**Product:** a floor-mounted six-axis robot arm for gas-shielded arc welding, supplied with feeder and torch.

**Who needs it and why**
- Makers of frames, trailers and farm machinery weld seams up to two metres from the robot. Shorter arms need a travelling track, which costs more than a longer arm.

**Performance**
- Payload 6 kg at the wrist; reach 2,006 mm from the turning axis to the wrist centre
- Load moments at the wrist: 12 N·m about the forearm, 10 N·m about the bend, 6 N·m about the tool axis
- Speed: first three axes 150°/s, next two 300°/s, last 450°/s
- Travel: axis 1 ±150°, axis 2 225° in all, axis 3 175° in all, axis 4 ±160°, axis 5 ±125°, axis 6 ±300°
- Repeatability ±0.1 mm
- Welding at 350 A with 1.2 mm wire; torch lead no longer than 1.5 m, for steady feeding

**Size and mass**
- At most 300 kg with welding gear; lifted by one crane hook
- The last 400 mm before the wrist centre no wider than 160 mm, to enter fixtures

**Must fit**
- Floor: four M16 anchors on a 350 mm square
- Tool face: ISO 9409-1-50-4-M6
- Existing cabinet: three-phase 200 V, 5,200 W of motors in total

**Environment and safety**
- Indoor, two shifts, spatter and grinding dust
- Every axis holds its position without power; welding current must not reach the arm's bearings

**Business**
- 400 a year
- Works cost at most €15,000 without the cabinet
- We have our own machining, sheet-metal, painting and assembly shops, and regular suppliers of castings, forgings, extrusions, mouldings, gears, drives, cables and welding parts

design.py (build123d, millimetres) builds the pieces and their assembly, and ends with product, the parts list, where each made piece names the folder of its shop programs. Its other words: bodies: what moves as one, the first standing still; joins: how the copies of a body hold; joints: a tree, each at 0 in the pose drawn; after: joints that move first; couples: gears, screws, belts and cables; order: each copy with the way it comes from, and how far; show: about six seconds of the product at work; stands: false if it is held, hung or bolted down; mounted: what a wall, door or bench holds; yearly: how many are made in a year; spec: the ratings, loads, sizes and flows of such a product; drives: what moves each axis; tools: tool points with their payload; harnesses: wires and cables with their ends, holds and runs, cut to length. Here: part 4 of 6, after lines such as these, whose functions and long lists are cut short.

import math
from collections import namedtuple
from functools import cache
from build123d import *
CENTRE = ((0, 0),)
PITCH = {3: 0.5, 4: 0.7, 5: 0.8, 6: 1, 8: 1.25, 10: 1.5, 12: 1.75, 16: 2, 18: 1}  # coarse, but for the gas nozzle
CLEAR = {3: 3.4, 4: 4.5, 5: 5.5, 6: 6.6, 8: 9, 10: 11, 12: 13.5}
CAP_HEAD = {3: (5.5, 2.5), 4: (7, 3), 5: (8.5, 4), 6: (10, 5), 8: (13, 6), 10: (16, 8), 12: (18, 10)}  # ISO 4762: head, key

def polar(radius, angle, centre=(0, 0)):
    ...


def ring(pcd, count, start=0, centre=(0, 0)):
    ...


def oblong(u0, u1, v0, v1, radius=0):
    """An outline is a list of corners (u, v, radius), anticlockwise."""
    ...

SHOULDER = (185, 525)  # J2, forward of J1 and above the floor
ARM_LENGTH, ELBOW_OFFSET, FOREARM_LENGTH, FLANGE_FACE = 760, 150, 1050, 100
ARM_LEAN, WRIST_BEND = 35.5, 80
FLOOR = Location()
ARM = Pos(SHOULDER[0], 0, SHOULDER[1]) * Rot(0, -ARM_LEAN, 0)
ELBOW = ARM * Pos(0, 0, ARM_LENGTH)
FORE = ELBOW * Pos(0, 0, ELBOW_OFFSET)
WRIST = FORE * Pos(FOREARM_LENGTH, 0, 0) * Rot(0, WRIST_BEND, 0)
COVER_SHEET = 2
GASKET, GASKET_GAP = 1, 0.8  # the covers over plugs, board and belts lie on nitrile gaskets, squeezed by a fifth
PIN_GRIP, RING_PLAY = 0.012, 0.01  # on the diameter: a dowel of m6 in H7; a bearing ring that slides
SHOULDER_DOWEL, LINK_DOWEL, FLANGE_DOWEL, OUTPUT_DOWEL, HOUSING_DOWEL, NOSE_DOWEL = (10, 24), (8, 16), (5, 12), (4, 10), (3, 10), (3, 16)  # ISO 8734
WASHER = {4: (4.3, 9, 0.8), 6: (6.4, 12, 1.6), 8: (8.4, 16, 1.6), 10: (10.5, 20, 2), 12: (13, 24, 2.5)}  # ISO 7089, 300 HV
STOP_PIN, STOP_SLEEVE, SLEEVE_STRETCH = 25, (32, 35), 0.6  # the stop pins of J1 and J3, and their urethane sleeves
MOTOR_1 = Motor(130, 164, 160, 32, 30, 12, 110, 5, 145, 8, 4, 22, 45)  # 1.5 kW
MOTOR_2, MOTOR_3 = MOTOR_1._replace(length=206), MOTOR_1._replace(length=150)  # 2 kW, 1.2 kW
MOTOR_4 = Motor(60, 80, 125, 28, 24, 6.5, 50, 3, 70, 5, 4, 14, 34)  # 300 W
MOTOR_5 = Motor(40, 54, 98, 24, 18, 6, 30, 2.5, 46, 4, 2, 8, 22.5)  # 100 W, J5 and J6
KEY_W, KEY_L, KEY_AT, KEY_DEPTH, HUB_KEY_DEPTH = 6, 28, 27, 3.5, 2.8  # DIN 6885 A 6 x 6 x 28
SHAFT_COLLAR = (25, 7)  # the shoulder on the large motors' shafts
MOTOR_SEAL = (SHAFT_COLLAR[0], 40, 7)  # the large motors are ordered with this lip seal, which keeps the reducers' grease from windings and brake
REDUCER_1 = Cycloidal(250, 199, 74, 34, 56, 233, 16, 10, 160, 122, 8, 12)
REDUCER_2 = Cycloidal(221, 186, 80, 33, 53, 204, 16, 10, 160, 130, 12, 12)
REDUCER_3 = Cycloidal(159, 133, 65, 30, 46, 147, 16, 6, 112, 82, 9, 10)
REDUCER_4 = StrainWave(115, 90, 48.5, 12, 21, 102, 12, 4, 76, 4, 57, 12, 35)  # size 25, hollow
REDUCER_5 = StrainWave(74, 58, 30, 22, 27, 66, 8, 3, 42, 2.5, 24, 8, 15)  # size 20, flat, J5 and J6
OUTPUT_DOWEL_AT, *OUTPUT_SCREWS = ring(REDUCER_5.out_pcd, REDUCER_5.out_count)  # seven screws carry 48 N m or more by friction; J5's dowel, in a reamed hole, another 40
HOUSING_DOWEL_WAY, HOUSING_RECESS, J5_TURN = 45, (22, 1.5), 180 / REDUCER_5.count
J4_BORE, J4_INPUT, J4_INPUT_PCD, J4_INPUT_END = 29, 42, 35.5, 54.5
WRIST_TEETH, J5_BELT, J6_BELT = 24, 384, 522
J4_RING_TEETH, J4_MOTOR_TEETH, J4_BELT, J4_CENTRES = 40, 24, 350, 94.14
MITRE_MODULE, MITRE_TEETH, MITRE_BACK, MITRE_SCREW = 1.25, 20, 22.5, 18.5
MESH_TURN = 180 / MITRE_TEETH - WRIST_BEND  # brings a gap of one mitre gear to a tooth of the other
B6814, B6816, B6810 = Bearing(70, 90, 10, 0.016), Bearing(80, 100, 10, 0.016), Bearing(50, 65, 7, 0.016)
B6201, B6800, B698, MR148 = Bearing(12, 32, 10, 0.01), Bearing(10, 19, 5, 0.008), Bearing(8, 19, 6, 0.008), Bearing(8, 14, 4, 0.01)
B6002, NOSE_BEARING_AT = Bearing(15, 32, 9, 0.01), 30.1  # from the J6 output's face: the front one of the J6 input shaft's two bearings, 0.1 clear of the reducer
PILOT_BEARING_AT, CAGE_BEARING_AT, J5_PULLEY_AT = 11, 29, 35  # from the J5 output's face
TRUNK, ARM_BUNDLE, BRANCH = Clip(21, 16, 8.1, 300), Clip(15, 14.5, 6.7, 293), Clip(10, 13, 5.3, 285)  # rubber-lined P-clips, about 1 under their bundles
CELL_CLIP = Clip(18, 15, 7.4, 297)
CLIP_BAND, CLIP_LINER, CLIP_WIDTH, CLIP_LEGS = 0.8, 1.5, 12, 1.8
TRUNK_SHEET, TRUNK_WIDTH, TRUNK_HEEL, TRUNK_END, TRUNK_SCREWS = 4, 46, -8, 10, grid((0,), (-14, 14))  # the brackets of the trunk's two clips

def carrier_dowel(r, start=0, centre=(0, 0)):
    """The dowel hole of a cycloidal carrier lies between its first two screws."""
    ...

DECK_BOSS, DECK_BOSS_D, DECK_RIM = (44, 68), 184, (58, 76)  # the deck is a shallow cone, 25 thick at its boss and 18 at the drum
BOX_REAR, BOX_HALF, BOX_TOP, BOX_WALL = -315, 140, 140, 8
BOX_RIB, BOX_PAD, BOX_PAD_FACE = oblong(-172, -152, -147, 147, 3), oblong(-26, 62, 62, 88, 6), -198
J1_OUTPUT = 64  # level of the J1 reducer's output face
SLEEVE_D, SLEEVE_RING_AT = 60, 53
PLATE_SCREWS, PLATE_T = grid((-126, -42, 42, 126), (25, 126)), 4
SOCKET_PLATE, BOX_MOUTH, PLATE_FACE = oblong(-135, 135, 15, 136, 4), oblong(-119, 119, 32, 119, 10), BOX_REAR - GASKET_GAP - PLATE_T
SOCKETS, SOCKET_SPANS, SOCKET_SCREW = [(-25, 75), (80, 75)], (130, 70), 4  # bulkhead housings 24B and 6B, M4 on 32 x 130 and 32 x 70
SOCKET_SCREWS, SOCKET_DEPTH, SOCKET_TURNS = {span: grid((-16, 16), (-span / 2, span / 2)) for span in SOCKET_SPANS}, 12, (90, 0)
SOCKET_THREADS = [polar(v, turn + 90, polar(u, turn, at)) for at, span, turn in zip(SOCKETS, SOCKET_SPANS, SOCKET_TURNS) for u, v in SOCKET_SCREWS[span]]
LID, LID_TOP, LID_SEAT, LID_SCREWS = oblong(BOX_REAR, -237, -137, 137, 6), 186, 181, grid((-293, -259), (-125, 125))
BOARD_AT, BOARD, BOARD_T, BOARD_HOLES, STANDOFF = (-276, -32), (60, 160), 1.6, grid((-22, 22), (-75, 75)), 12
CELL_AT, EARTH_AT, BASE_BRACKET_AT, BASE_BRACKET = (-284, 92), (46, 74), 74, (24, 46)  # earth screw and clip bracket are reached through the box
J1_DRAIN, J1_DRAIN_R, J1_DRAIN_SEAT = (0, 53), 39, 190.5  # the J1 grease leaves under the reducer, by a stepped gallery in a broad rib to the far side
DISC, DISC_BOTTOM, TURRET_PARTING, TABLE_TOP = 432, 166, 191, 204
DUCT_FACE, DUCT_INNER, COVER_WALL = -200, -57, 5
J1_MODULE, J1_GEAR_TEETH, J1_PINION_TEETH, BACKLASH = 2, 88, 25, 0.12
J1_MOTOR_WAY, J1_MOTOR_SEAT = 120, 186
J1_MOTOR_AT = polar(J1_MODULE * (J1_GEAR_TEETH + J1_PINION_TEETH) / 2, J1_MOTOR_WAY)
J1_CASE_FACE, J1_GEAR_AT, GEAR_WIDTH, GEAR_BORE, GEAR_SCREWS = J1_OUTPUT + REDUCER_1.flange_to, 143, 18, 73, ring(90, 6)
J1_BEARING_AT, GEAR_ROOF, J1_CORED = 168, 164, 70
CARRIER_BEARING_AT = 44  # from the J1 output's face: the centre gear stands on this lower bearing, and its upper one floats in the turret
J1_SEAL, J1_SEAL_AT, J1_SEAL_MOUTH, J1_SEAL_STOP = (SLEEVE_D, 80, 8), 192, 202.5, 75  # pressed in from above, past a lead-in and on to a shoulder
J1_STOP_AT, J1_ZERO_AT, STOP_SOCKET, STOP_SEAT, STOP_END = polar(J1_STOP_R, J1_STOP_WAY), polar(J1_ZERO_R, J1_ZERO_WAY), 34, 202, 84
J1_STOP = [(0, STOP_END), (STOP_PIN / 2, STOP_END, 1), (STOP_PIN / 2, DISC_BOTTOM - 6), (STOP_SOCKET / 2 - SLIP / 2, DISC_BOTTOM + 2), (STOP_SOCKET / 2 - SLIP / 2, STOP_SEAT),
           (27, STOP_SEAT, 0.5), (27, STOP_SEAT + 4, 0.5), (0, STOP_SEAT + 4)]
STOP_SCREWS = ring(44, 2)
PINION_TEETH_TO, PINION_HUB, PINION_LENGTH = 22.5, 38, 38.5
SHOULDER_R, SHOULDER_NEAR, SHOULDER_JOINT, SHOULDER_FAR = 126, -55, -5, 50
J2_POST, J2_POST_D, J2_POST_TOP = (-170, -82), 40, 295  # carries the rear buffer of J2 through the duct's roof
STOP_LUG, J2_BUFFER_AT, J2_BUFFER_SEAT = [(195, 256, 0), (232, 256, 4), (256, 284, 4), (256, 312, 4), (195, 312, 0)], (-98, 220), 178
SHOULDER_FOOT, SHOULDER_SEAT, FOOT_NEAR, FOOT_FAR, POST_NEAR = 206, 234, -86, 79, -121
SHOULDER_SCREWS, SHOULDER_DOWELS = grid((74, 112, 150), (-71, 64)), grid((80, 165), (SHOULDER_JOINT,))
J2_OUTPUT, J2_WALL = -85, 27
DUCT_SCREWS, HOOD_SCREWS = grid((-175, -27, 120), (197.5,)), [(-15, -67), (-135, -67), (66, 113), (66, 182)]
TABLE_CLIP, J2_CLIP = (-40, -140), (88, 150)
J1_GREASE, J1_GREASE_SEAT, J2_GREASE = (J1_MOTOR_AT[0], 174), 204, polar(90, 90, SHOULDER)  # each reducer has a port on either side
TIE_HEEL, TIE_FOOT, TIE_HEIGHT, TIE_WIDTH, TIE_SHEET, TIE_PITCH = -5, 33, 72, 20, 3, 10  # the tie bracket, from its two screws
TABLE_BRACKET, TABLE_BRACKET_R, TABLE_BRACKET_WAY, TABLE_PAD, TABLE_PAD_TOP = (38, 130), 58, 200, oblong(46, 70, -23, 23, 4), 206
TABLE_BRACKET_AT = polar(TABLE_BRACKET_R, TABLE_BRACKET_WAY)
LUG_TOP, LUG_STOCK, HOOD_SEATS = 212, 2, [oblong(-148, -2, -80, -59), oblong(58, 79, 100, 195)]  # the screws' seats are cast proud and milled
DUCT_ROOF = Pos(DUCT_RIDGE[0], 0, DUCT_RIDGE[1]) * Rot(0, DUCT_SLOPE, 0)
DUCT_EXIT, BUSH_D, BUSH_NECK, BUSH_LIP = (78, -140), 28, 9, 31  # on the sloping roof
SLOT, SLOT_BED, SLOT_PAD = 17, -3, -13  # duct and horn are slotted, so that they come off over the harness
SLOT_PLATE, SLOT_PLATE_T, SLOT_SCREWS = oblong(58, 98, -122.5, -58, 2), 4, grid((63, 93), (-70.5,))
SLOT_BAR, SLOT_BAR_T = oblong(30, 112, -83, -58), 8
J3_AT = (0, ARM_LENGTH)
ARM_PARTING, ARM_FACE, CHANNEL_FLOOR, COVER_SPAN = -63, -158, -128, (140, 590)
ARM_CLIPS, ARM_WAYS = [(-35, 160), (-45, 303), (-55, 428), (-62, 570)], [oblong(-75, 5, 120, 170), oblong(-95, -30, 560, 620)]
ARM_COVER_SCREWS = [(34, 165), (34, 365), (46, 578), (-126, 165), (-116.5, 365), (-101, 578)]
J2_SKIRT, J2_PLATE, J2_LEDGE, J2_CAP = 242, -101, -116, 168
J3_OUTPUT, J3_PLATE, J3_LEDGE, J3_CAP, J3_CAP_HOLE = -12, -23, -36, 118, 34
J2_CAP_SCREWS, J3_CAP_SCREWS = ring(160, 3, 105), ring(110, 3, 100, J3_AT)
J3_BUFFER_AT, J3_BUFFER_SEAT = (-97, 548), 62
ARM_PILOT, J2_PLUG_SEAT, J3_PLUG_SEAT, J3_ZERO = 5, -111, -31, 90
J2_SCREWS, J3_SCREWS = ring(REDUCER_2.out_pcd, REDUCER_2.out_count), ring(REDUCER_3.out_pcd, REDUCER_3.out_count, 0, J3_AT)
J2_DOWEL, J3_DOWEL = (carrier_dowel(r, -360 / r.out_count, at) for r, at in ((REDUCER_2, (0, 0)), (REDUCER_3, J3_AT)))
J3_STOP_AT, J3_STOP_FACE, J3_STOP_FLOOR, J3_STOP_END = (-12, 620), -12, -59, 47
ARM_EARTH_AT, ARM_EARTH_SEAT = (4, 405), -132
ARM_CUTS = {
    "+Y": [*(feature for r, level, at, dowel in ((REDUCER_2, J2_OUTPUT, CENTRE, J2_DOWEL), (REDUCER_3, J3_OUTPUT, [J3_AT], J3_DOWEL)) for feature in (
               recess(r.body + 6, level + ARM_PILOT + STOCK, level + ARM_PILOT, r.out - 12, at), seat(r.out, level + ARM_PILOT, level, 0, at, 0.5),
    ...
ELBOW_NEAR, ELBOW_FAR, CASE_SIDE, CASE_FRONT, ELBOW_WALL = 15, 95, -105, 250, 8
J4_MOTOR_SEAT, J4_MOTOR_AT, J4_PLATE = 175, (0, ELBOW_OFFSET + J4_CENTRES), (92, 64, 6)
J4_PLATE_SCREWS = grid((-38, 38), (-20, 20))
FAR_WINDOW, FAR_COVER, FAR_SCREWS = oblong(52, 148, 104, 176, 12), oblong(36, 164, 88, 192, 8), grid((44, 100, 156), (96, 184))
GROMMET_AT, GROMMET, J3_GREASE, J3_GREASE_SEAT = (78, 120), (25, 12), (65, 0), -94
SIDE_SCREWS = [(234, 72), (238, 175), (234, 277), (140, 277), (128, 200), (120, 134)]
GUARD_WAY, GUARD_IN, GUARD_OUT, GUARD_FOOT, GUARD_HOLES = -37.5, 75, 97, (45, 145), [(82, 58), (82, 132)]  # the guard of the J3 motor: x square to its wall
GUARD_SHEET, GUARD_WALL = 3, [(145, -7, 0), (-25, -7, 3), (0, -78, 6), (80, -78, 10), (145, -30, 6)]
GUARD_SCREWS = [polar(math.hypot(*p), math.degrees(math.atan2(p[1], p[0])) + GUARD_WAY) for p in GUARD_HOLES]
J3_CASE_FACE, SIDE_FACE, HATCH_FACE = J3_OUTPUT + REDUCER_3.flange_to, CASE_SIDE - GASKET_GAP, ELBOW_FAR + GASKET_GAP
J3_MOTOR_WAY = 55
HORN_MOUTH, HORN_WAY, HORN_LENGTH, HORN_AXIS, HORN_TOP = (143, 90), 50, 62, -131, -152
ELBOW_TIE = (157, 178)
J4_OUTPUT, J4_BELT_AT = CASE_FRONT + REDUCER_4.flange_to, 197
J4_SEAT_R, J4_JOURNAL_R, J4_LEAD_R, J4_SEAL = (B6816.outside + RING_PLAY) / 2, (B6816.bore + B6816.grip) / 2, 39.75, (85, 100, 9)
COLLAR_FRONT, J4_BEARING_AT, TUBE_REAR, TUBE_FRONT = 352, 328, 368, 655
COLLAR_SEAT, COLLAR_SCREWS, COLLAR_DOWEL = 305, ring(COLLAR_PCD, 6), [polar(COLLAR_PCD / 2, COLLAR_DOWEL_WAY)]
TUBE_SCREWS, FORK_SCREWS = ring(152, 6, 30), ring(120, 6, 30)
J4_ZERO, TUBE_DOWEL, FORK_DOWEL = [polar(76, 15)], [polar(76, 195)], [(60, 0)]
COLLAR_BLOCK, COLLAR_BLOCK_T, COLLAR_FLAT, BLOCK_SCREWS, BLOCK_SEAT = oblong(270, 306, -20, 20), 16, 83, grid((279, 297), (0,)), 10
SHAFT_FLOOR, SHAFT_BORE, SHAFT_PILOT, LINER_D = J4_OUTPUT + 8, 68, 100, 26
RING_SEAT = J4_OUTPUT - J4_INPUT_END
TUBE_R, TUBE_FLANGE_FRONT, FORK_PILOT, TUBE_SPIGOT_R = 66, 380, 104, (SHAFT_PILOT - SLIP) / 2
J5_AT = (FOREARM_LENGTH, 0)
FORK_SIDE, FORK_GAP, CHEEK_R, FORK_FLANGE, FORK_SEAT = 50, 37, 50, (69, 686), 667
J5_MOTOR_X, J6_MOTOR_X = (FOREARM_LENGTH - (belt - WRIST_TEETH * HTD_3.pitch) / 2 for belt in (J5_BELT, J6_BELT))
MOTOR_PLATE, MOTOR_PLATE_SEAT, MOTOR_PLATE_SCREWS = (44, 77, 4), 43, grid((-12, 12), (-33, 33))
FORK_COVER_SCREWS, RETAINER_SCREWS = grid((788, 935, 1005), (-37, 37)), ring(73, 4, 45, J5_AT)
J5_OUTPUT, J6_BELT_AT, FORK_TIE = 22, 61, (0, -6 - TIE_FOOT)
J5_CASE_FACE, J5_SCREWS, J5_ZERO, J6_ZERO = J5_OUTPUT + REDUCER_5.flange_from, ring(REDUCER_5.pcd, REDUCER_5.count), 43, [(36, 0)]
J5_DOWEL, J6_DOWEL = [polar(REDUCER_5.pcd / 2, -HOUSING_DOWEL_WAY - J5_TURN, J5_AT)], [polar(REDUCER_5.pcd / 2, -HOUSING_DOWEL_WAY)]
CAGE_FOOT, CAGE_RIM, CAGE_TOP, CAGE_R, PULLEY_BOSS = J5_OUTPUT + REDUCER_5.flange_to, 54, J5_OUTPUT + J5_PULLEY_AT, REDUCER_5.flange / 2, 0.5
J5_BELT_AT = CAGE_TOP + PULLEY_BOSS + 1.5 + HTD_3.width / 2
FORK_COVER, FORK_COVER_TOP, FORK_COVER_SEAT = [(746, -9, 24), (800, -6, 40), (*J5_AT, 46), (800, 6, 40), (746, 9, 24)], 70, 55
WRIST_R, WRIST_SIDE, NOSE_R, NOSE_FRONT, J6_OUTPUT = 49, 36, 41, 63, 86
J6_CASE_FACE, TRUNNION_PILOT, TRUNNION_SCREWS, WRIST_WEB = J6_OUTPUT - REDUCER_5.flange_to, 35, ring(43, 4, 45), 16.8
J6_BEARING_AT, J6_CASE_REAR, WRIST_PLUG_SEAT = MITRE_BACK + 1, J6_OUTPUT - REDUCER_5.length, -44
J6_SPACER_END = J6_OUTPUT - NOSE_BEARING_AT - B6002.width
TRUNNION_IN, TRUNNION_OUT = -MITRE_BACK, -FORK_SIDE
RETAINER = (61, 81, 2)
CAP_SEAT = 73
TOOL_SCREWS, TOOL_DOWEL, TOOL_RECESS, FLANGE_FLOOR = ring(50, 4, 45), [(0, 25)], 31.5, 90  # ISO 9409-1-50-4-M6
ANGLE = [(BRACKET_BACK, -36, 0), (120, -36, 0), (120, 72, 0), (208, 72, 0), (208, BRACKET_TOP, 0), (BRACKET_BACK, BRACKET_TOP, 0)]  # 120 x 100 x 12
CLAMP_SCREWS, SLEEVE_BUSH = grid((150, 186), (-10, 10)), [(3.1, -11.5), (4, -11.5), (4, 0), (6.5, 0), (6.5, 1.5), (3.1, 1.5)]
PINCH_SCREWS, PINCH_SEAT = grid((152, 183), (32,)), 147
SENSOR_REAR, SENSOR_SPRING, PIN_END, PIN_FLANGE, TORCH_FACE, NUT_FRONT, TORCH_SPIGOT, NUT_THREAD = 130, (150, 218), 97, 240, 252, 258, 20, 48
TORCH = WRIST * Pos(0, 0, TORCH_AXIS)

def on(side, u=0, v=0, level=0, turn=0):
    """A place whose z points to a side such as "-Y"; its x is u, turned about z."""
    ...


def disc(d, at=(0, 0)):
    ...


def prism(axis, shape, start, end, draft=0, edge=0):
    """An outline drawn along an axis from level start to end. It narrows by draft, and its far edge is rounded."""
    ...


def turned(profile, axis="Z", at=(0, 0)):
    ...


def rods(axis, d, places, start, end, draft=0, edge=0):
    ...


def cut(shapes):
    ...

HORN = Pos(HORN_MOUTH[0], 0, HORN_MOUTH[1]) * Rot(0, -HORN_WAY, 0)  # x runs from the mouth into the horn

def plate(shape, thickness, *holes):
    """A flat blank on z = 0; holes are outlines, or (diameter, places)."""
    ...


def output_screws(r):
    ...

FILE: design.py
def make_shaft_seal(shaft, outside, width):
    r, h = shaft / 2, (outside - shaft) / 2
    body = [(0.93, 0), (1, 0.1), (1, 0.9), (0.93, 1), (0.72, 1), (0.72, 0.28)]
    lip = [(0.3, 0.28), (0.3, 0.56), (0.4, 0.66), (0.3, 0.95), (0.23, 0.95), (-0.02, 0.72), (0.2, 0.28), (0.22, 0)]
    return turned([(r + u * h, v * width) for u, v in body] + [(r + u * width, v * width) for u, v in lip])


def hexagon(flats, start, end):
    return prism("Z", [(*p, 0) for p in ring(flats / math.cos(math.pi / 6), 6)], start, end)


@cache
def make_screw(standard, m, length):
    """The head bears on z = 0 and the shank points down."""
    (head, key), tip = CAP_HEAD[m], [(0, -length), (m / 2, -length, 0.12 * m), (m / 2, 0)]
    with BuildPart() as screw:
        if standard == "ISO4762":
            add(turned([*tip, (head / 2, 0), (head / 2, m, 0.1 * m), (0, m)]))
            cut(hexagon(key, 0.45 * m, m))
        elif standard == "ISO7380":
            add(turned([*tip, (0.95 * m, 0), (0.95 * m, 0.08 * m), (0.86 * m, 0.22 * m), (0.4 * m, 0.55 * m), (0, 0.55 * m)]))
            cut(hexagon({3: 2, 4: 2.5, 5: 3, 6: 4}[m], 0.2 * m, m))
        else:
            add(turned([*tip, (0, 0)]))
            cut(hexagon(m / 2, -0.4 * m, 0))
    return screw.part


def make_washer(bore, outside, thickness):
    return turned([(bore / 2, 0), (outside / 2, 0), (outside / 2, thickness), (bore / 2, thickness)])


def make_dowel(d, length):
    return turned([(0, 0), ((d + PIN_GRIP) / 2, 0, 0.5), ((d + PIN_GRIP) / 2, length, 0.5), (0, length)])


def make_screw_plug(m, length, collar, key):
    """DIN 908"""
    with BuildPart() as plug:
        add(turned([(0, -length), (m / 2, -length, 0.7), (m / 2, -1.5), (m / 2 - 0.8, -1.5), (m / 2 - 0.8, 0), (collar / 2, 0), (collar / 2, 3, 0.5), (0, 3)]))
        cut(hexagon(key, 3 - key, 3))
    return plug.part


def make_buffer():
    return turned([(0, -12), (4, -12, 0.8), (4, 0), (18, 0), (18, 24, 4), (0, 24)])


def make_standoff():
    with BuildPart() as standoff:
        add([hexagon(5.5, 0, STANDOFF), prism("Z", disc(3), -6, 0)])
        cut(rods("Z", 3, CENTRE, STANDOFF - 7, STANDOFF))
    return standoff.part


def clip_height(clip):
    return clip.d / 2 + CLIP_LINER + CLIP_BAND


@cache
def make_clip_band(clip):
    """On z = 0; the bundle runs along y above the origin, and the screw stands at +x."""
    t, end, bend = CLIP_BAND, clip.screw + 6, 1.5 + CLIP_BAND / 2
    r, leg = clip_height(clip) - t / 2, CLIP_LEGS - t / 2
    fall = math.degrees(math.asin((clip_height(clip) - leg - bend) / (r + bend)))
    knee = polar(r + bend, fall)[0]
    with BuildPart() as band:
        with BuildLine(Plane.XZ) as path:
            Line((end, t / 2), (0, t / 2))
            CenterArc((0, clip_height(clip)), r, -90, -270 - fall)
            CenterArc((knee, leg + bend), bend, 180 - fall, 90 + fall)
            Line((knee, leg), (end, leg))
        with BuildSketch(Plane((end, 0, t / 2), (0, 1, 0), (-1, 0, 0))):
            Rectangle(CLIP_WIDTH, t)
        sweep(path=path.line)
        cut(rods("Z", 5.3, [(clip.screw, 0)], -5, 5))
        fillet(band.edges().filter_by(Axis.Z).group_by(Axis.X)[-1], 0.4 * CLIP_WIDTH)
    return band.part


@cache
def make_clip_liner(clip):
    with BuildPart() as liner:
        with BuildSketch(Plane.YZ) as channel:
            with Locations((0, CLIP_LINER / 2)):
                Rectangle(CLIP_WIDTH + 2.4, 2 * CLIP_BAND + CLIP_LINER)
            with Locations((0, CLIP_BAND / 2)):
                Rectangle(CLIP_WIDTH + 0.1, CLIP_BAND + 0.1, mode=Mode.SUBTRACT)
            with Locations((0, -0.5)):
                Rectangle(CLIP_WIDTH - 4, 1.2, mode=Mode.SUBTRACT)
        extrude(amount=clip.run)
        revolve(channel.sketch, Axis((0, 0, clip_height(clip)), (0, 1, 0)), clip.arc)
        split(bisect_by=Plane.XY)
    return liner.part


def make_cable_bush(bore):
    return turned([(bore / 2, -BUSH_NECK - 3, 0.8), (BUSH_LIP / 2, -BUSH_NECK - 3, 2), (BUSH_LIP / 2, -BUSH_NECK), (BUSH_D / 2, -BUSH_NECK), (BUSH_D / 2, 0),
                   (17, 0), (17, 4, 1), (bore / 2, 4, 0.8)])


def make_grommet():
    hole, bore = GROMMET
    return turned([(bore / 2, -2, 0.8), (hole / 2 + 2, -2, 1), (hole / 2 + 2, 0), (hole / 2, 0), (hole / 2, 2), (hole / 2 + 2, 2), (hole / 2 + 2, 4, 1), (bore / 2, 4, 0.8)])


def make_socket(span):
    half = span / 2
    with BuildPart() as socket:
        add(plate(oblong(-21.5, 21.5, -half - 5, half + 5, 4), 4, (CLEAR[SOCKET_SCREW], SOCKET_SCREWS[span])))
        add([prism("Z", oblong(-21, 21, 5 - half, half - 5, 4), 4, 24), prism("Z", oblong(-17, 17, 7 - half, half - 7, 2), -SOCKET_DEPTH, 0)])
        cut(prism("Z", oblong(-18, 18, 8 - half, half - 8, 2), 12, 24))
    return socket.part


def make_battery():
    return prism("Y", disc(18.2, (0, clip_height(CELL_CLIP))), -25, 25, 0, 1)


# ================================================================ parts list: each piece, the body that carries it, and its places
PIECES, AT, BODIES, SCREWS = {}, {}, {"base": []}, {}
CREAM, BLUE, PALE, DARK, BLACK = "#d9d3a0 paint", "#28496f paint", "#c3c6de paint", "#3a3a3c paint", "#1c1c1e paint"
A356, IRON, DUCTILE, ALLOY, SHEET, GEAR_STEEL = "aluminium A356", "cast iron", "ductile iron", "aluminium 6061-T6", "steel DC01", "case-hardening steel 16MnCr5"
S355 = "structural steel S355"
# Lower arm, elbow, collar, forearm tube, fork and wrist come from the foundry as A356-T6: solution at 540 C, quench, ageing at 155 C, yield 165 MPa or more


def enter(name, body, places, **entry):
    PIECES.setdefault(name, entry)
    for place in places if isinstance(places, list) else [places]:
        AT.setdefault(name, []).append(place)
        BODIES.setdefault(body, []).append(f"{name}-{len(AT[name])}")


def made(name, body, places, material, finish, **more):
    enter(name, body, places, folder=name.lower().replace(" ", "_"), material=material, finish=finish, **more)


def bought(name, body, places, what, material, finish, grams, **more):
    enter(name, body, places, bought=what, material=material, finish=finish, grams=grams, **more)


def screws(name, body, size, frame, side="+Z", at=CENTRE, level=0, standard="ISO4762", finish="blackened steel"):
    """Screws of motors, reducers, gears, pulleys and links are class 12.9, torqued, and set with medium thread locker."""
    SCREWS[name] = (standard, *size)
    enter(name, body, [frame * on(side, *p, level) for p in at], bought=f"{standard} M{size[0]}x{size[1]}", finish=finish)


def thread(m, start, end, male=False, pitch=None):
    return {"male": male, "d": m, "pitch": pitch or PITCH[m], "from": list(start), "to": list(end)}


def threads(m, at, start, end):
    return [thread(m, (*p, start), (*p, end)) for p in at]


def servo(j, m, body, place, rating, grams, turn=0):
    what = f"AC servo motor {rating}, {4500 if m.square > 100 else 5000} rpm at most, 200 V, {m.square} mm flange, with 24 V holding brake and absolute encoder"
    if m.square > 100:
        what += ", FKM oil seal at the shaft"
    bought(f"{j} motor", body, place, what, "aluminium and steel", BLACK, 0.58 * grams)
    bought(f"{j} brake", body, place, what, "steel", BLACK, 0.17 * grams)
    bought(f"{j} encoder", body, place, what, "aluminium", DARK, 0.05 * grams)
    bought(f"{j} rotor", f"{j} rotor", place * Rot(0, 0, turn), what, "steel", "bright steel", 0.2 * grams,
           threads=threads(6, CENTRE, m.shaft_l, m.shaft_l - 18) if m.square > 100 else [])
    screws(f"{j} motor screw", body, (m.screw, {8: 25, 5: 12, 4: 10}[m.screw]), place, "-Z", ring(m.pcd, m.count, 45), -m.flange)
    if m.square > 100:
        bought("Motor key", f"{j} rotor", place * Rot(0, 0, turn) * on("+X", 0, KEY_AT, m.shaft / 2 - KEY_DEPTH, 90), "parallel key DIN6885 A 6 x 6 x 28, steel C45",
               "steel C45", "bright steel", 7.6)
        bought(f"{j} oil seal", body, place * Pos(0, 0, m.pilot_h - MOTOR_SEAL[2]), what, "rubber FKM", "black rubber", 9)
        o_ring("Motor O-ring", body, place * Pos(0, 0, 2.6), m.pilot - 1.2)


def o_ring(name, body, place, mean_d):
    bought(name, body, place, f"O-ring {mean_d - 2:.0f} x 2, NBR 70", "rubber NBR", "black rubber", round(mean_d * 0.012, 1))


def cycloidal(j, r, place, case, carrier, what, grams, turn=0, carrier_turn=0):
    bought(f"{j} reducer case", case, place * Rot(0, 0, turn), what, "alloy steel", "grey steel", 0.36 * grams)
    bought(f"{j} reducer carrier", carrier, place * Rot(0, 0, carrier_turn), what, "alloy steel", "bright steel", 0.6 * grams,
           threads=threads(r.out_screw, ring(r.out_pcd, r.out_count), 0, 1.75 * r.out_screw))
    o_ring(f"{j} case O-ring", case, place * Pos(0, 0, r.flange_to + 5), r.body - 1.2)
    o_ring(f"{j} carrier O-ring", carrier, place * Pos(0, 0, 0.6), r.out_pcd - 28)


def strain_wave(j, r, place, housing, output, what, grams, output_turn=0, input_turn=0, **more):
    bought(f"{j} reducer housing", housing, place, what, "alloy steel", "grey steel", grams[0])
    bought(f"{j} reducer output", output, place * Rot(0, 0, output_turn), what, "bearing steel", "bright steel", grams[1],
           threads=threads(4, output_screws(r), 0, 9))
    bought(f"{j} wave generator", f"{j} input", place * Rot(0, 0, input_turn), what, "alloy steel", "bright steel", grams[2], **more)


def bearing(name, b, place, outer, inner, what, grams):
    what = f"ball bearing {what} C3, {b.bore} x {b.outside} x {b.width}"
    bought(f"{name} outer ring", outer, place, what, "bearing steel", "ground steel", 0.65 * grams)
    bought(f"{name} inner ring", inner, place, what, "bearing steel", "ground steel", 0.35 * grams)


def wrist_pulley(body, place):
    bought("Wrist pulley", body, place, "timing pulley HTD 3M, 24 teeth, 6 mm belt, bore 8", "aluminium 6061", "aluminium", 11, threads=[thread(4, (4, 0, 3), (8, 0, 3))])
    screws("Pulley set screw", body, (4, 4), place, "+X", [(0, 3)], 7.5, "ISO4026")


def mitre_gear(body, place):
    bought("Mitre gear", body, place, "mitre gear, module 1.25, 20 teeth, hardened, bore 8", "hardened steel", "blackened steel", 24,
           threads=[thread(4, (4, 0, MITRE_SCREW), (9, 0, MITRE_SCREW))])
    screws("Gear set screw", body, (4, 5), place, "+X", [(0, MITRE_SCREW)], 8.5, "ISO4026")


def p_clip(name, clip, body, place, length=10):
    what = f"P-clip {clip.d} mm, band 12 wide, rubber-lined steel, M5"
    bought(f"{name} band", body, place, what, "zinc steel", "zinc steel", round(2.4 + 0.27 * clip.d, 1), flexible=True)
    bought(f"{name} liner", body, place, what, "rubber", "black rubber", round(0.105 * clip.d, 1), flexible=True)
    screws(f"{name} screw", body, (5, length), place, "+Z", [(clip.screw, 0)], CLIP_LEGS)


def trunk_clip(name, bracket, size, body, place, side):
    made(bracket, body, place, "mild steel S235", "zinc steel")
    screws(f"{bracket} screw", body, (5, 12), place, side, TRUNK_SCREWS, TRUNK_SHEET * (side == "+Z"))
    p_clip(name, TRUNK, body, place * on("+X", 0, size[1] - TRUNK_END, size[0]), 6)


def dowel(name, size, body, place):
    """Half its length lies on each side of the place."""
    bought(name, body, place * Pos(0, 0, -size[1] / 2), "dowel pin ISO 8734, {} m6 x {}, hardened".format(*size), "hardened steel", "ground steel",
           round(0.0062 * size[0] ** 2 * size[1], 1))


def stop_sleeve(body, place):
    bought("Stop sleeve", body, place, f"urethane tube {STOP_SLEEVE[0]} x {STOP_PIN - SLEEVE_STRETCH} x {STOP_SLEEVE[1]}, 90 Shore A", "TPU", "#ddd28e plastic", 13)


def tie_bracket(body, place, side="+Z"):
    made("Tie bracket", body, place, S355, "zinc steel")
    screws("Tie bracket screw", body, (4, 10), place, side, ring(TIE_PITCH, 2, 90), TIE_SHEET * (side == "+Z"))


def grease_plug(body, place):
    bought("Plug washer", body, place, "sealing ring DIN7603 A 10 x 13.5 x 1, copper", "copper", "copper", 0.5)
    bought("Grease plug", body, place * Pos(0, 0, 1), "screw plug DIN908 M10x1, steel, hexagon socket 5", "mild steel S235", "zinc steel", 7.3,
           threads=[thread(10, (0, 0, -1.5), (0, 0, -8), True, 1)])

def washed_screws(name, washer, body, size, frame, side, at, level, **more):
    """Hardened washers spread the preload (5.7, 13, 24, 38 and 55 kN from M4 to M12) to under 180 MPa on the heat-treated links."""
    bore, outside, t = WASHER[size[0]]
    bought(washer, body, [frame * on(side, *p, level) for p in at], f"hardened washer {bore} x {outside} x {t}, 300 HV", "steel", more.get("finish", "blackened steel"),
           round(0.0062 * (outside ** 2 - bore ** 2) * t, 1))
    screws(name, body, size, frame, side, at, level + int(side[0] + "1") * t, **more)


def gasket(name, body, place):
    made(name, body, place, "rubber NBR", "black rubber")


def buffer(body, place):
    bought("Stop buffer", body, place, "urethane stop buffer 36 x 24 on a steel plate, stud M8 x 12", "steel and urethane", "#ddd28e plastic", 45,
           threads=[thread(8, (0, 0, 0), (0, 0, -12), True)])


def cable_bush(body, place):
    bought("Cable bush", body, place, f"split cable bush for a {BUSH_D} mm hole, grips {ARM_BUNDLE.d} mm", "rubber", "black rubber", 7, flexible=True)


# ---- base and connector box
REAR = Location(Plane((PLATE_FACE, 0, 0), (0, 1, 0), (1, 0, 0)))
BOARD_PLACE = Pos(*BOARD_AT, BOX_TOP + STANDOFF + BOARD_T) * Rot(180, 0, 0)  # its plugs hang into the box
CELL_PLACE = on("+Z", *CELL_AT, BOX_TOP, -90)
made("Base", "base", FLOOR, IRON, BLUE)
made("Box lid", "base", FLOOR, A356, BLUE)
gasket("Lid gasket", "base", Pos(0, 0, BOX_TOP))
screws("Lid screw", "base", (5, 50), FLOOR, "+Z", LID_SCREWS, LID_SEAT, finish=BLUE)
made("Socket plate", "base", REAR, SHEET, BLUE)
gasket("Socket gasket", "base", on("+X", level=BOX_REAR - GASKET))
screws("Socket plate screw", "base", (5, 16), FLOOR, "-X", PLATE_SCREWS, PLATE_FACE, "ISO7380")
bought("Power socket", "base", on("-X", *SOCKETS[0], PLATE_FACE, SOCKET_TURNS[0]),
       "modular heavy-duty panel socket 24B with flange gasket, 250 V: 3 x 4 crimp contacts of 40 A, 3 x 12 of 10 A, two first-make earth terminals", "aluminium", "grey paint", 330)
bought("Signal socket", "base", on("-X", *SOCKETS[1], PLATE_FACE), "heavy-duty panel socket 6B with flange gasket, 24 crimp contacts, 250 V, 10 A", "aluminium", "grey paint", 130)
screws("Socket screw", "base", (SOCKET_SCREW, 8), FLOOR, "-X", SOCKET_THREADS, PLATE_FACE - 4)
made("Encoder board", "base", BOARD_PLACE, "FR4", "green")
bought("Standoff", "base", [on("+Z", BOARD_AT[0] + x, BOARD_AT[1] + y, BOX_TOP) for x, y in BOARD_HOLES], "male-female hexagon standoff M3 x 12 + 6, brass",
       "brass", "brass", 2.6, threads=[thread(3, (0, 0, 0), (0, 0, -6), True), thread(3, (0, 0, STANDOFF), (0, 0, STANDOFF - 7))])
screws("Board screw", "base", (3, 6), Pos(*BOARD_AT), "+Z", BOARD_HOLES, BOX_TOP + STANDOFF + BOARD_T)
bought("Battery", "base", CELL_PLACE, "lithium primary cell ER18505, 3.6 V 4 Ah, fused, with lead", "steel", "#6b3fa0 plastic", 30)
p_clip("Battery clip", CELL_CLIP, "base", CELL_PLACE)
trunk_clip("Base clip", "Base bracket", BASE_BRACKET, "base", on("+X", 0, BASE_BRACKET_AT, BOX_PAD_FACE - TRUNK_SHEET, -90), "-Z")
screws("Earth screw", "base", (5, 10), FLOOR, "-X", [EARTH_AT], BOX_PAD_FACE - 0.8, finish="zinc steel")
bought("Drain washer", "base", on("+Y", *J1_DRAIN, J1_DRAIN_SEAT), "sealing ring DIN7603 A 16 x 20 x 1.5, copper", "copper", "copper", 1.4)
bought("Drain plug", "base", AT["Drain washer"][0] * Pos(0, 0, 1.5), "screw plug DIN908 M16x1.5, steel, hexagon socket 8", "mild steel S235", "zinc steel", 23,
       threads=[thread(16, (0, 0, -1.5), (0, 0, -12), True, 1.5)])

# ---- J1
J1_UNIT = "cycloidal reducer, hollow, size 100C, 36.75 to 1, 980 N m, with main bearings"
J1_PLACE, J1_MOTOR = Pos(0, 0, J1_OUTPUT), on("-Z", *J1_MOTOR_AT, J1_MOTOR_SEAT, 180 - J1_MOTOR_WAY)
PINION_AT = J1_MOTOR_SEAT - SHAFT_COLLAR[1] - PINION_LENGTH  # it stands 0.5 beyond the shaft, so that the washer clamps it
PINION_TURN = 180 / J1_PINION_TEETH + (J1_MOTOR_WAY % (360 / J1_GEAR_TEETH)) * J1_GEAR_TEETH / J1_PINION_TEETH  # brings a gap to the gear's tooth
made("J1 sleeve", "base", FLOOR, "steel C45", "blackened steel")
made("J1 liner", "base", FLOOR, "acetal (POM)", "white plastic")
o_ring("Sleeve O-ring", "base", Pos(0, 0, SLEEVE_RING_AT), SLEEVE_D - 1.2)
cycloidal("J1", REDUCER_1, J1_PLACE, "turret", "base", J1_UNIT, 19500, J1_MOTOR_WAY, 22.5)
bought("J1 centre gear", "J1 input", J1_PLACE, J1_UNIT, "alloy steel", "bright steel", 950,
       threads=threads(6, GEAR_SCREWS, J1_GEAR_AT - J1_OUTPUT, J1_GEAR_AT - J1_OUTPUT - 12))
screws("J1 carrier screw", "base", (12, 35), FLOOR, "-Z", ring(REDUCER_1.out_pcd, 8, 22.5), DECK_BOSS[0])
dowel("Link dowel", LINK_DOWEL, "base", on("-Z", *carrier_dowel(REDUCER_1, 22.5)[0], J1_OUTPUT))
screws("J1 case screw", "turret", (10, 40), FLOOR, "-Z", ring(REDUCER_1.pcd, 16, 11.25 + J1_MOTOR_WAY)[1:-1], J1_OUTPUT + REDUCER_1.flange_from)
made("J1 gear", "J1 input", Pos(0, 0, J1_GEAR_AT), GEAR_STEEL, "ground steel")
screws("J1 gear screw", "J1 input", (6, 20), FLOOR, "+Z", GEAR_SCREWS, J1_GEAR_AT + 11)
bearing("J1 bearing", B6814, Pos(0, 0, J1_BEARING_AT), "turret", "J1 input", "6814", 134)
bearing("J1 bearing", B6814, J1_PLACE * Pos(0, 0, CARRIER_BEARING_AT), "base", "J1 input", "6814", 134)
bought("J1 seal", "turret", on("-Z", level=J1_SEAL_AT + J1_SEAL[2]), "rotary shaft seal {} x {} x {}, type A, nbr".format(*J1_SEAL), "rubber", "black rubber", 39)
servo("J1", MOTOR_1, "turret", J1_MOTOR, "1.5 kW 7.2 N m", 8500, -PINION_TURN)
made("J1 pinion", "J1 rotor", on("+Z", *J1_MOTOR_AT, PINION_AT, J1_MOTOR_WAY + 180 + PINION_TURN), GEAR_STEEL, "ground steel")
bought("Pinion washer", "J1 rotor", on("-Z", *J1_MOTOR_AT, PINION_AT), "large washer 6.4 x 30 x 2", "steel", "zinc steel", 10)
screws("Pinion screw", "J1 rotor", (6, 16), FLOOR, "-Z", [J1_MOTOR_AT], PINION_AT - 2)
made("Turret", "turret", FLOOR, IRON, CREAM)
made("Shoulder", "turret", FLOOR, IRON, CREAM)
screws("Shoulder screw", "turret", (12, 50), FLOOR, "+Z", SHOULDER_SCREWS, SHOULDER_SEAT)
for at in SHOULDER_DOWELS:
    dowel("Shoulder dowel", SHOULDER_DOWEL, "turret", Pos(*at, SHOULDER_FOOT))
made("Hood", "turret", FLOOR, A356, CREAM)
screws("Hood screw", "turret", (6, 16), FLOOR, "+Z", HOOD_SCREWS, LUG_TOP)
made("Duct", "turret", FLOOR, A356, CREAM)
screws("Duct screw", "turret", (5, 16), FLOOR, "-Y", DUCT_SCREWS, DUCT_FACE, finish=CREAM)
cable_bush("turret", DUCT_ROOF * on("+Z", *DUCT_EXIT, SLOT_BED))
made("Slot plate", "turret", DUCT_ROOF * Pos(0, 0, SLOT_BED), "mild steel S235", CREAM)
made("Slot bar", "turret", DUCT_ROOF * Pos(0, 0, SLOT_BED + SLOT_PLATE_T), ALLOY, CREAM)
screws("Slot screw", "turret", (4, 20), AT["Slot bar"][0], "+Z", SLOT_SCREWS, SLOT_BAR_T, "ISO7380", CREAM)
trunk_clip("Trunk clip", "Table bracket", TABLE_BRACKET, "turret", on("+Z", *TABLE_BRACKET_AT, TABLE_PAD_TOP, TABLE_BRACKET_WAY + 180), "+Z")
p_clip("Harness clip", ARM_BUNDLE, "turret", on("+Z", *TABLE_CLIP, TABLE_TOP, -90))
p_clip("Branch clip", BRANCH, "turret", on("+Z", *J2_CLIP, TABLE_TOP, 90))
buffer("turret", on("+X", *J2_BUFFER_AT, J2_BUFFER_SEAT))
buffer("turret", on("+Z", *J2_POST, J2_POST_TOP))
made("J1 stop pin", "turret", Pos(*J1_STOP_AT), "steel C45", "blackened steel")
screws("Stop pin screw", "turret", (5, 12), Pos(*J1_STOP_AT), "+Z", STOP_SCREWS, J1_STOP[-1][1])
stop_sleeve("turret", Pos(*J1_STOP_AT, STOP_END))
grease_plug("turret", on("+Y", *J1_GREASE, J1_GREASE_SEAT))
grease_plug("turret", on("+Y", *J2_GREASE, SHOULDER_FAR))

# ---- J2, lower arm and J3
J2_UNIT = "cycloidal reducer, size 125N, 145.6 to 1, 1225 N m, with main bearings"
J3_UNIT = "cycloidal reducer, size 42N, 126 to 1, 412 N m, with main bearings"
J2_PLACE, J3_PLACE = on("+Y", *SHOULDER, J2_OUTPUT), ELBOW * on("+Y", level=J3_OUTPUT)
J2_MOTOR, J3_MOTOR = on("-Y", *SHOULDER, SHOULDER_FAR, 180), ELBOW * on("-Y", 0, 0, ELBOW_FAR, J3_MOTOR_WAY - 90)
J2_SHAFT_END, J3_SHAFT_END = SHOULDER_FAR - MOTOR_2.shaft_l - J2_OUTPUT, ELBOW_FAR - MOTOR_3.shaft_l - J3_OUTPUT
cycloidal("J2", REDUCER_2, J2_PLACE, "turret", "lower arm", J2_UNIT, 13900, 0, -ARM_LEAN)
screws("J2 case screw", "turret", (10, 35), FLOOR, "-Y", ring(REDUCER_2.pcd, 16, 11.25, SHOULDER), J2_OUTPUT + REDUCER_2.flange_from)
washed_screws("J2 carrier screw", "J2 washer", "lower arm", (12, 35), ARM, "-Y", J2_SCREWS, J2_PLATE)
dowel("Link dowel", LINK_DOWEL, "lower arm", ARM * on("-Y", *J2_DOWEL[0], J2_OUTPUT))
servo("J2", MOTOR_2, "turret", J2_MOTOR, "2 kW 9.5 N m", 12000, 180)
bought("J2 input gear", "J2 rotor", J2_PLACE, J2_UNIT, "alloy steel", "bright steel", 600)
screws("J2 draw screw", "J2 rotor", (6, 90), J2_PLACE, "-Z", level=8)
made("Lower arm", "lower arm", ARM, A356, CREAM)
made("Arm cover", "lower arm", ARM * on("-Y", level=ARM_FACE), "aluminium 5052-H32", CREAM)
screws("Arm cover screw", "lower arm", (4, 10), ARM, "-Y", ARM_COVER_SCREWS, ARM_FACE - 2, "ISO7380", CREAM)
made("J2 cap", "lower arm", ARM * on("-Y", level=J2_LEDGE), "aluminium 5052-H32", CREAM)
made("J3 cap", "lower arm", ARM * on("-Y", level=J3_LEDGE), "aluminium 5052-H32", CREAM)
screws("Cap screw", "lower arm", (3, 8), ARM, "-Y", J2_CAP_SCREWS, J2_LEDGE - 2, "ISO7380", CREAM)
screws("Cap screw", "lower arm", (3, 8), ARM, "-Y", J3_CAP_SCREWS, J3_LEDGE - 2, "ISO7380", CREAM)
for clip in ARM_CLIPS:
    p_clip("Harness clip", ARM_BUNDLE, "lower arm", ARM * on("-Y", *clip, CHANNEL_FLOOR))
screws("Earth screw", "lower arm", (5, 10), ARM, "-Y", [ARM_EARTH_AT], ARM_EARTH_SEAT - 0.8, finish="zinc steel")
buffer("lower arm", ARM * on("+X", *J3_BUFFER_AT, J3_BUFFER_SEAT))
made("J3 stop pin", "lower arm", ARM * on("+Y", *J3_STOP_AT), "mild steel S235", "blackened steel")
screws("J3 stop screw", "lower arm", (5, 16), AT["J3 stop pin"][0], "+Z", STOP_SCREWS, J3_STOP_FACE + 4)
stop_sleeve("lower arm", ARM * on("-Y", *J3_STOP_AT, J3_STOP_END))
grease_plug("lower arm", ARM * on("-Y", level=J2_PLUG_SEAT))
grease_plug("lower arm", ARM * on("-Y", *J3_AT, J3_PLUG_SEAT))
cycloidal("J3", REDUCER_3, J3_PLACE, "elbow", "lower arm", J3_UNIT, 6300)
screws("J3 case screw", "elbow", (6, 30), ELBOW, "-Y", ring(REDUCER_3.pcd, 16, 11.25), J3_OUTPUT + REDUCER_3.flange_from)
washed_screws("J3 carrier screw", "J3 washer", "lower arm", (10, 25), ARM, "-Y", J3_SCREWS, J3_PLATE)
dowel("Link dowel", LINK_DOWEL, "lower arm", ARM * on("-Y", *J3_DOWEL[0], J3_OUTPUT))
servo("J3", MOTOR_3, "elbow", J3_MOTOR, "1.2 kW 5.7 N m", 7600, 90 - J3_MOTOR_WAY)
bought("J3 input gear", "J3 rotor", J3_PLACE, J3_UNIT, "alloy steel", "bright steel", 500)
screws("J3 draw screw", "J3 rotor", (6, 65), J3_PLACE, "-Z", level=8)

# ---- elbow and J4
J4_UNIT = "strain wave reducer, hollow unit size 25 with raised output, 50 to 1, 39 N m, bore 29"
J4_MOTOR = ELBOW * on("+X", *J4_MOTOR_AT, J4_MOTOR_SEAT - J4_PLATE[2], -90)
J4_PULLEY = ELBOW * on("+X", *J4_MOTOR_AT, J4_BELT_AT - 14, -90)
made("Elbow", "elbow", ELBOW, A356, CREAM)
grease_plug("elbow", ELBOW * on("-X", *J3_GREASE, J3_GREASE_SEAT))
made("Side cover", "elbow", ELBOW, A356, CREAM)
screws("Side cover screw", "elbow", (4, 12), ELBOW, "-Y", SIDE_SCREWS, CASE_SIDE - COVER_WALL, "ISO7380", CREAM)
gasket("Side gasket", "elbow", ELBOW * on("-Y", level=CASE_SIDE))
cable_bush("elbow", ELBOW * HORN * on("-X", HORN_AXIS))
made("Horn plug", "elbow", ELBOW * HORN * on("+X"), "foam", "black rubber")
tie_bracket("elbow", ELBOW * on("+Y", *ELBOW_TIE, SIDE_FACE, 90))
made("Elbow hatch", "elbow", ELBOW * on("-Y", level=HATCH_FACE + COVER_SHEET), "aluminium 5052-H32", CREAM)
gasket("Hatch gasket", "elbow", ELBOW * on("-Y", level=ELBOW_FAR + GASKET))
screws("Hatch screw", "elbow", (4, 10), ELBOW, "+Y", FAR_SCREWS, HATCH_FACE + COVER_SHEET, "ISO7380")
bought("Grommet", "elbow", ELBOW * on("+Y", *GROMMET_AT, HATCH_FACE), "split grommet for a 25 mm hole in a 2 mm panel, grips 12 mm", "rubber", "black rubber", 2, flexible=True)
made("Motor guard", "elbow", ELBOW * on("-Y", level=ELBOW_FAR, turn=GUARD_WAY), S355, CREAM)
screws("Guard screw", "elbow", (4, 10), ELBOW, "+Y", GUARD_SCREWS, ELBOW_FAR + GUARD_SHEET, "ISO7380")
strain_wave("J4", REDUCER_4, FORE * on("-X", level=J4_OUTPUT), "elbow", "forearm", J4_UNIT, (1400, 480, 170),
            threads=threads(3, ring(J4_INPUT_PCD, 6), J4_INPUT_END, J4_INPUT_END - 5))
screws("J4 housing screw", "elbow", (4, 16), FORE, "+X", ring(REDUCER_4.pcd, 12, 15), J4_OUTPUT - REDUCER_4.flange_from)
made("Ring pulley", "J4 input", FORE, ALLOY, "aluminium")
screws("Ring pulley screw", "J4 input", (3, 10), FORE, "-X", ring(J4_INPUT_PCD, 6), RING_SEAT - 6)
servo("J4", MOTOR_4, "elbow", J4_MOTOR, "300 W 0.95 N m", 1700)
made("J4 motor plate", "elbow", J4_MOTOR * Rot(0, 0, 90), "mild steel S235", "zinc steel")
screws("J4 plate screw", "elbow", (5, 16), ELBOW * Pos(0, *J4_MOTOR_AT), "-X", J4_PLATE_SCREWS, J4_MOTOR_SEAT - J4_PLATE[2])
bought("J4 pulley", "J4 rotor", J4_PULLEY, "timing pulley HTD 5M, 24 teeth, 9 mm belt, bore 14", "aluminium 6061", "aluminium", 38,
       threads=[thread(4, (7, 0, 4), (13, 0, 4))])
screws("J4 set screw", "J4 rotor", (4, 6), J4_PULLEY, "+X", [(0, 4)], 12.5, "ISO4026")
bought("J4 belt", "elbow", FORE * on("+X", 0, 0, J4_BELT_AT, 90), f"timing belt round-tooth 5 mm, 9 wide, endless, {J4_BELT} long, {J4_BELT // 5} teeth",
       "rubber", "black rubber", 12, flexible=True)
made("Collar", "elbow", FORE, A356, CREAM)
washed_screws("Collar screw", "Collar washer", "elbow", (8, 70), FORE, "+X", COLLAR_SCREWS, COLLAR_SEAT)
dowel("Collar dowel", FLANGE_DOWEL, "elbow", FORE * on("+X", *COLLAR_DOWEL[0], CASE_FRONT))
for turn in (0, 180):
    made("Collar block", "elbow", FORE * Rot(turn, 0, 0) * Pos(0, 0, COLLAR_FLAT), ALLOY, CREAM)
    screws("Block screw", "elbow", (5, 20), AT["Collar block"][-1], "+Z", BLOCK_SCREWS, BLOCK_SEAT, finish=CREAM)
bearing("J4 bearing", B6816, FORE * on("+X", level=J4_BEARING_AT), "elbow", "forearm", "6816", 150)
bought("J4 seal", "elbow", FORE * on("-X", level=COLLAR_FRONT - 2), "rotary shaft seal {} x {} x {}, type A, nbr".format(*J4_SEAL), "rubber", "black rubber", 42)
made("J4 shaft", "forearm", FORE, DUCTILE, CREAM)
screws("J4 output screw", "forearm", (4, 16), FORE, "+X", ring(REDUCER_4.out_pcd, 12), SHAFT_FLOOR)
made("Cable liner", "forearm", FORE, "acetal (POM)", "white plastic")

# ---- forearm, J5 and J6
J5_UNIT, J6_UNIT = (f"strain wave reducer, flat unit size 20 with crossed roller bearing, {rating}"
                    for rating in ("80 to 1, 24 N m, repeated peak 51", "50 to 1, 17 N m, repeated peak 39"))
J5_MOTOR, J6_MOTOR = FORE * on("+Y", J5_MOTOR_X, 0, MOTOR_PLATE_SEAT), FORE * on("-Y", J6_MOTOR_X, 0, -MOTOR_PLATE_SEAT)
PULLEY_REACH, J5_PULLEY = 10.5, FORE * on("+Y", *J5_AT, CAGE_TOP, 180)
made("Forearm tube", "forearm", FORE, A356, CREAM)
dowel("Flange dowel", FLANGE_DOWEL, "forearm", FORE * on("+X", *TUBE_DOWEL[0], TUBE_REAR))
dowel("Flange dowel", FLANGE_DOWEL, "forearm", FORE * on("+X", *FORK_DOWEL[0], TUBE_FRONT))
washed_screws("Tube screw", "Tube washer", "forearm", (6, 25), FORE, "+X", TUBE_SCREWS, TUBE_FLANGE_FRONT, finish=CREAM)
made("Fork", "forearm", FORE, A356, CREAM)
washed_screws("Fork screw", "Fork washer", "forearm", (6, 25), FORE, "+X", FORK_SCREWS, FORK_SEAT)
tie_bracket("forearm", FORE * on("+X", *FORK_TIE, TUBE_FRONT + 4 - TIE_SHEET, 90), "-Z")
for axis, place, side, length, level in (("J5", J5_MOTOR, "+Y", J5_BELT, J5_BELT_AT), ("J6", J6_MOTOR, "-Y", J6_BELT, J6_BELT_AT)):
    way = int(side[0] + "1")
    servo(axis, MOTOR_5, "forearm", place, "100 W 0.32 N m", 720)
    made("Wrist motor plate", "forearm", place, "mild steel S235", "zinc steel")
    screws("Wrist plate screw", "forearm", (4, 12), place, "+Z", MOTOR_PLATE_SCREWS, MOTOR_PLATE[2])
    wrist_pulley(f"{axis} rotor", place * Pos(0, 0, level - PULLEY_REACH - MOTOR_PLATE_SEAT))
    bought(f"{axis} belt", "forearm", place * Pos(0, 0, level - MOTOR_PLATE_SEAT),
           f"timing belt round-tooth 3 mm, 6 wide, endless, {length} long, {length // 3} teeth", "rubber", "black rubber", round(length / 75), flexible=True)
    made("Fork cover", "forearm", FORE * Rot(90 - 90 * way, 0, 0), A356, CREAM)
    gasket("Fork gasket", "forearm", FORE * on(side, level=way * FORK_SIDE))
    screws("Fork cover screw", "forearm", (4, 12), FORE, side, FORK_COVER_SCREWS, way * FORK_COVER_SEAT, finish=CREAM)
strain_wave("J5", REDUCER_5, FORE * on("+Y", *J5_AT, J5_OUTPUT, J5_TURN), "forearm", "wrist", J5_UNIT, (420, 200, 30), WRIST_BEND - J5_TURN, 180 - J5_TURN)
made("J5 cage", "forearm", FORE * Pos(FOREARM_LENGTH, 0, 0), ALLOY, "aluminium")
screws("J5 housing screw", "forearm", (3, 16), AT["J5 cage"][0], "+Y", J5_SCREWS, CAGE_RIM)  # these and the nose cap's get 1.4 N m
dowel("Housing dowel", HOUSING_DOWEL, "forearm", FORE * on("+Y", *J5_DOWEL[0], J5_CASE_FACE - 0.5))
bearing("Pilot bearing", MR148, FORE * on("+Y", *J5_AT, J5_OUTPUT + PILOT_BEARING_AT), "wrist", "J5 input", "MR148 ZZ", 2.2)
bearing("Cage bearing", B6800, FORE * on("+Y", *J5_AT, J5_OUTPUT + CAGE_BEARING_AT), "forearm", "J5 input", "6800 2RS", 5.5)
bought("J5 pulley", "J5 input", J5_PULLEY, "timing pulley HTD 3M, 24 teeth, 6 mm belt, bore 8, without hub", "aluminium 6061", "aluminium", 8,
       threads=[thread(4, (4, 0, J5_BELT_AT - CAGE_TOP), (9.5, 0, J5_BELT_AT - CAGE_TOP))])
screws("J5 set screw", "J5 input", (4, 5), J5_PULLEY, "+X", [(0, J5_BELT_AT - CAGE_TOP)], 8.5, "ISO4026")
wrist_pulley("J6 cross shaft", FORE * on("-Y", *J5_AT, PULLEY_REACH - J6_BELT_AT))
made("Wrist", "wrist", WRIST, A356, PALE)
grease_plug("wrist", WRIST * on("-Z", level=WRIST_PLUG_SEAT))
washed_screws("J5 output screw", "J5 washer", "wrist", (4, 12), WRIST, "-Y", OUTPUT_SCREWS, WRIST_WEB)
dowel("Output dowel", OUTPUT_DOWEL, "wrist", WRIST * on("-Y", *OUTPUT_DOWEL_AT, J5_OUTPUT))
made("Trunnion", "wrist", WRIST, "steel C45", "blackened steel")
screws("Trunnion screw", "wrist", (3, 20), WRIST, "-Y", TRUNNION_SCREWS, TRUNNION_OUT)
bearing("J5 bearing", B6810, FORE * on("+Y", *J5_AT, -FORK_SIDE), "forearm", "wrist", "6810 2RS", 52)
made("Retainer", "forearm", FORE * on("-Y", level=-FORK_SIDE), SHEET, "zinc steel")
screws("Retainer screw", "forearm", (3, 8), FORE, "-Y", RETAINER_SCREWS, -FORK_SIDE - RETAINER[2], "ISO7380")
made("Cross shaft", "J6 cross shaft", FORE * Pos(FOREARM_LENGTH, 0, 0), "steel C45", "bright steel")
for level in (TRUNNION_OUT, TRUNNION_IN - B698.width):
    bearing("Cross bearing", B698, WRIST * on("+Y", level=level), "wrist", "J6 cross shaft", "698 2RS", 7)
mitre_gear("J6 cross shaft", FORE * on("-Y", *J5_AT))
strain_wave("J6", REDUCER_5, WRIST * on("-X", level=J6_OUTPUT), "wrist", "flange", J6_UNIT, (420, 200, 65), 0, -MESH_TURN)
mitre_gear("J6 input", WRIST * on("+X", turn=MESH_TURN))
bearing("J6 bearing", B6201, WRIST * on("+X", level=J6_BEARING_AT), "wrist", "J6 input", "6201 2RS", 37)
bearing("Nose bearing", B6002, WRIST * on("+X", level=J6_SPACER_END), "wrist", "J6 input", "6002 ZZ", 30)
made("J6 spacer", "wrist", WRIST, ALLOY, "aluminium")
made("Nose cap", "wrist", WRIST, ALLOY, PALE)
screws("Nose cap screw", "wrist", (3, 20), WRIST, "+X", ring(REDUCER_5.pcd, 8, 22.5), CAP_SEAT)
dowel("Nose dowel", NOSE_DOWEL, "wrist", WRIST * on("+X", *J6_DOWEL[0], J6_CASE_FACE - 5 + NOSE_DOWEL[1] / 2))
made("Tool flange", "flange", WRIST, "steel C45", CREAM)
dowel("Output dowel", OUTPUT_DOWEL, "flange", WRIST * on("+X", *OUTPUT_DOWEL_AT, J6_OUTPUT))

screws("J6 output screw", "flange", (4, 10), WRIST, "+X", OUTPUT_SCREWS, FLANGE_FLOOR)

# ---- torch
SENSOR_UNIT = "torch shock sensor, 48 mm shank, gives way at 12 N m, one opening contact 24 V, with insulated 350 A power pin and glass-epoxy union nut"
bought("Dowel", "flange", WRIST * on("+X", *TOOL_DOWEL[0], 93), "insulating dowel pin 6 m6 x 24, zirconia", "ceramic", "white plastic", 4)
made("Insulating disc", "flange", WRIST, "phenolic laminate", "dark grey plastic")
made("Torch bracket", "flange", WRIST, ALLOY, DARK)
bought("Insulating bush", "flange", [WRIST * on("+X", *at, ANGLE[1][0]) for at in TOOL_SCREWS], "insulating shoulder bush for M6, 8 x 11.5, glass-epoxy", "FR4",
       "dark grey plastic", 0.7)
screws("Tool screw", "flange", (6, 30), WRIST, "+X", TOOL_SCREWS, ANGLE[1][0] + SLEEVE_BUSH[-1][1])
made("Torch clamp", "flange", WRIST, ALLOY, DARK)
screws("Clamp screw", "flange", (6, 25), WRIST, "-Z", CLAMP_SCREWS, ANGLE[2][1])
screws("Pinch screw", "flange", (5, 20), WRIST, "+Z", PINCH_SCREWS, PINCH_SEAT)
bought("Shock sensor", "flange", TORCH, SENSOR_UNIT, "aluminium", BLACK, 190)
bought("Sensor spring", "flange", TORCH, SENSOR_UNIT, "spring steel", "bright steel", 100)
bought("Sensor head", "flange", TORCH, SENSOR_UNIT, "steel", BLACK, 330, threads=[thread(22, (237, 0, 0), (SENSOR_SPRING[1], 0, 0), pitch=1)])
bought("Sensor boot", "flange", TORCH, SENSOR_UNIT, "silicone", "white plastic", 2)
bought("Sensor bush", "flange", TORCH, SENSOR_UNIT, "FR4", "black plastic", 20,
       threads=[thread(22, (237, 0, 0), (SENSOR_SPRING[1], 0, 0), True, 1), thread(14, (PIN_FLANGE, 0, 0), (SENSOR_SPRING[1], 0, 0), pitch=1)])
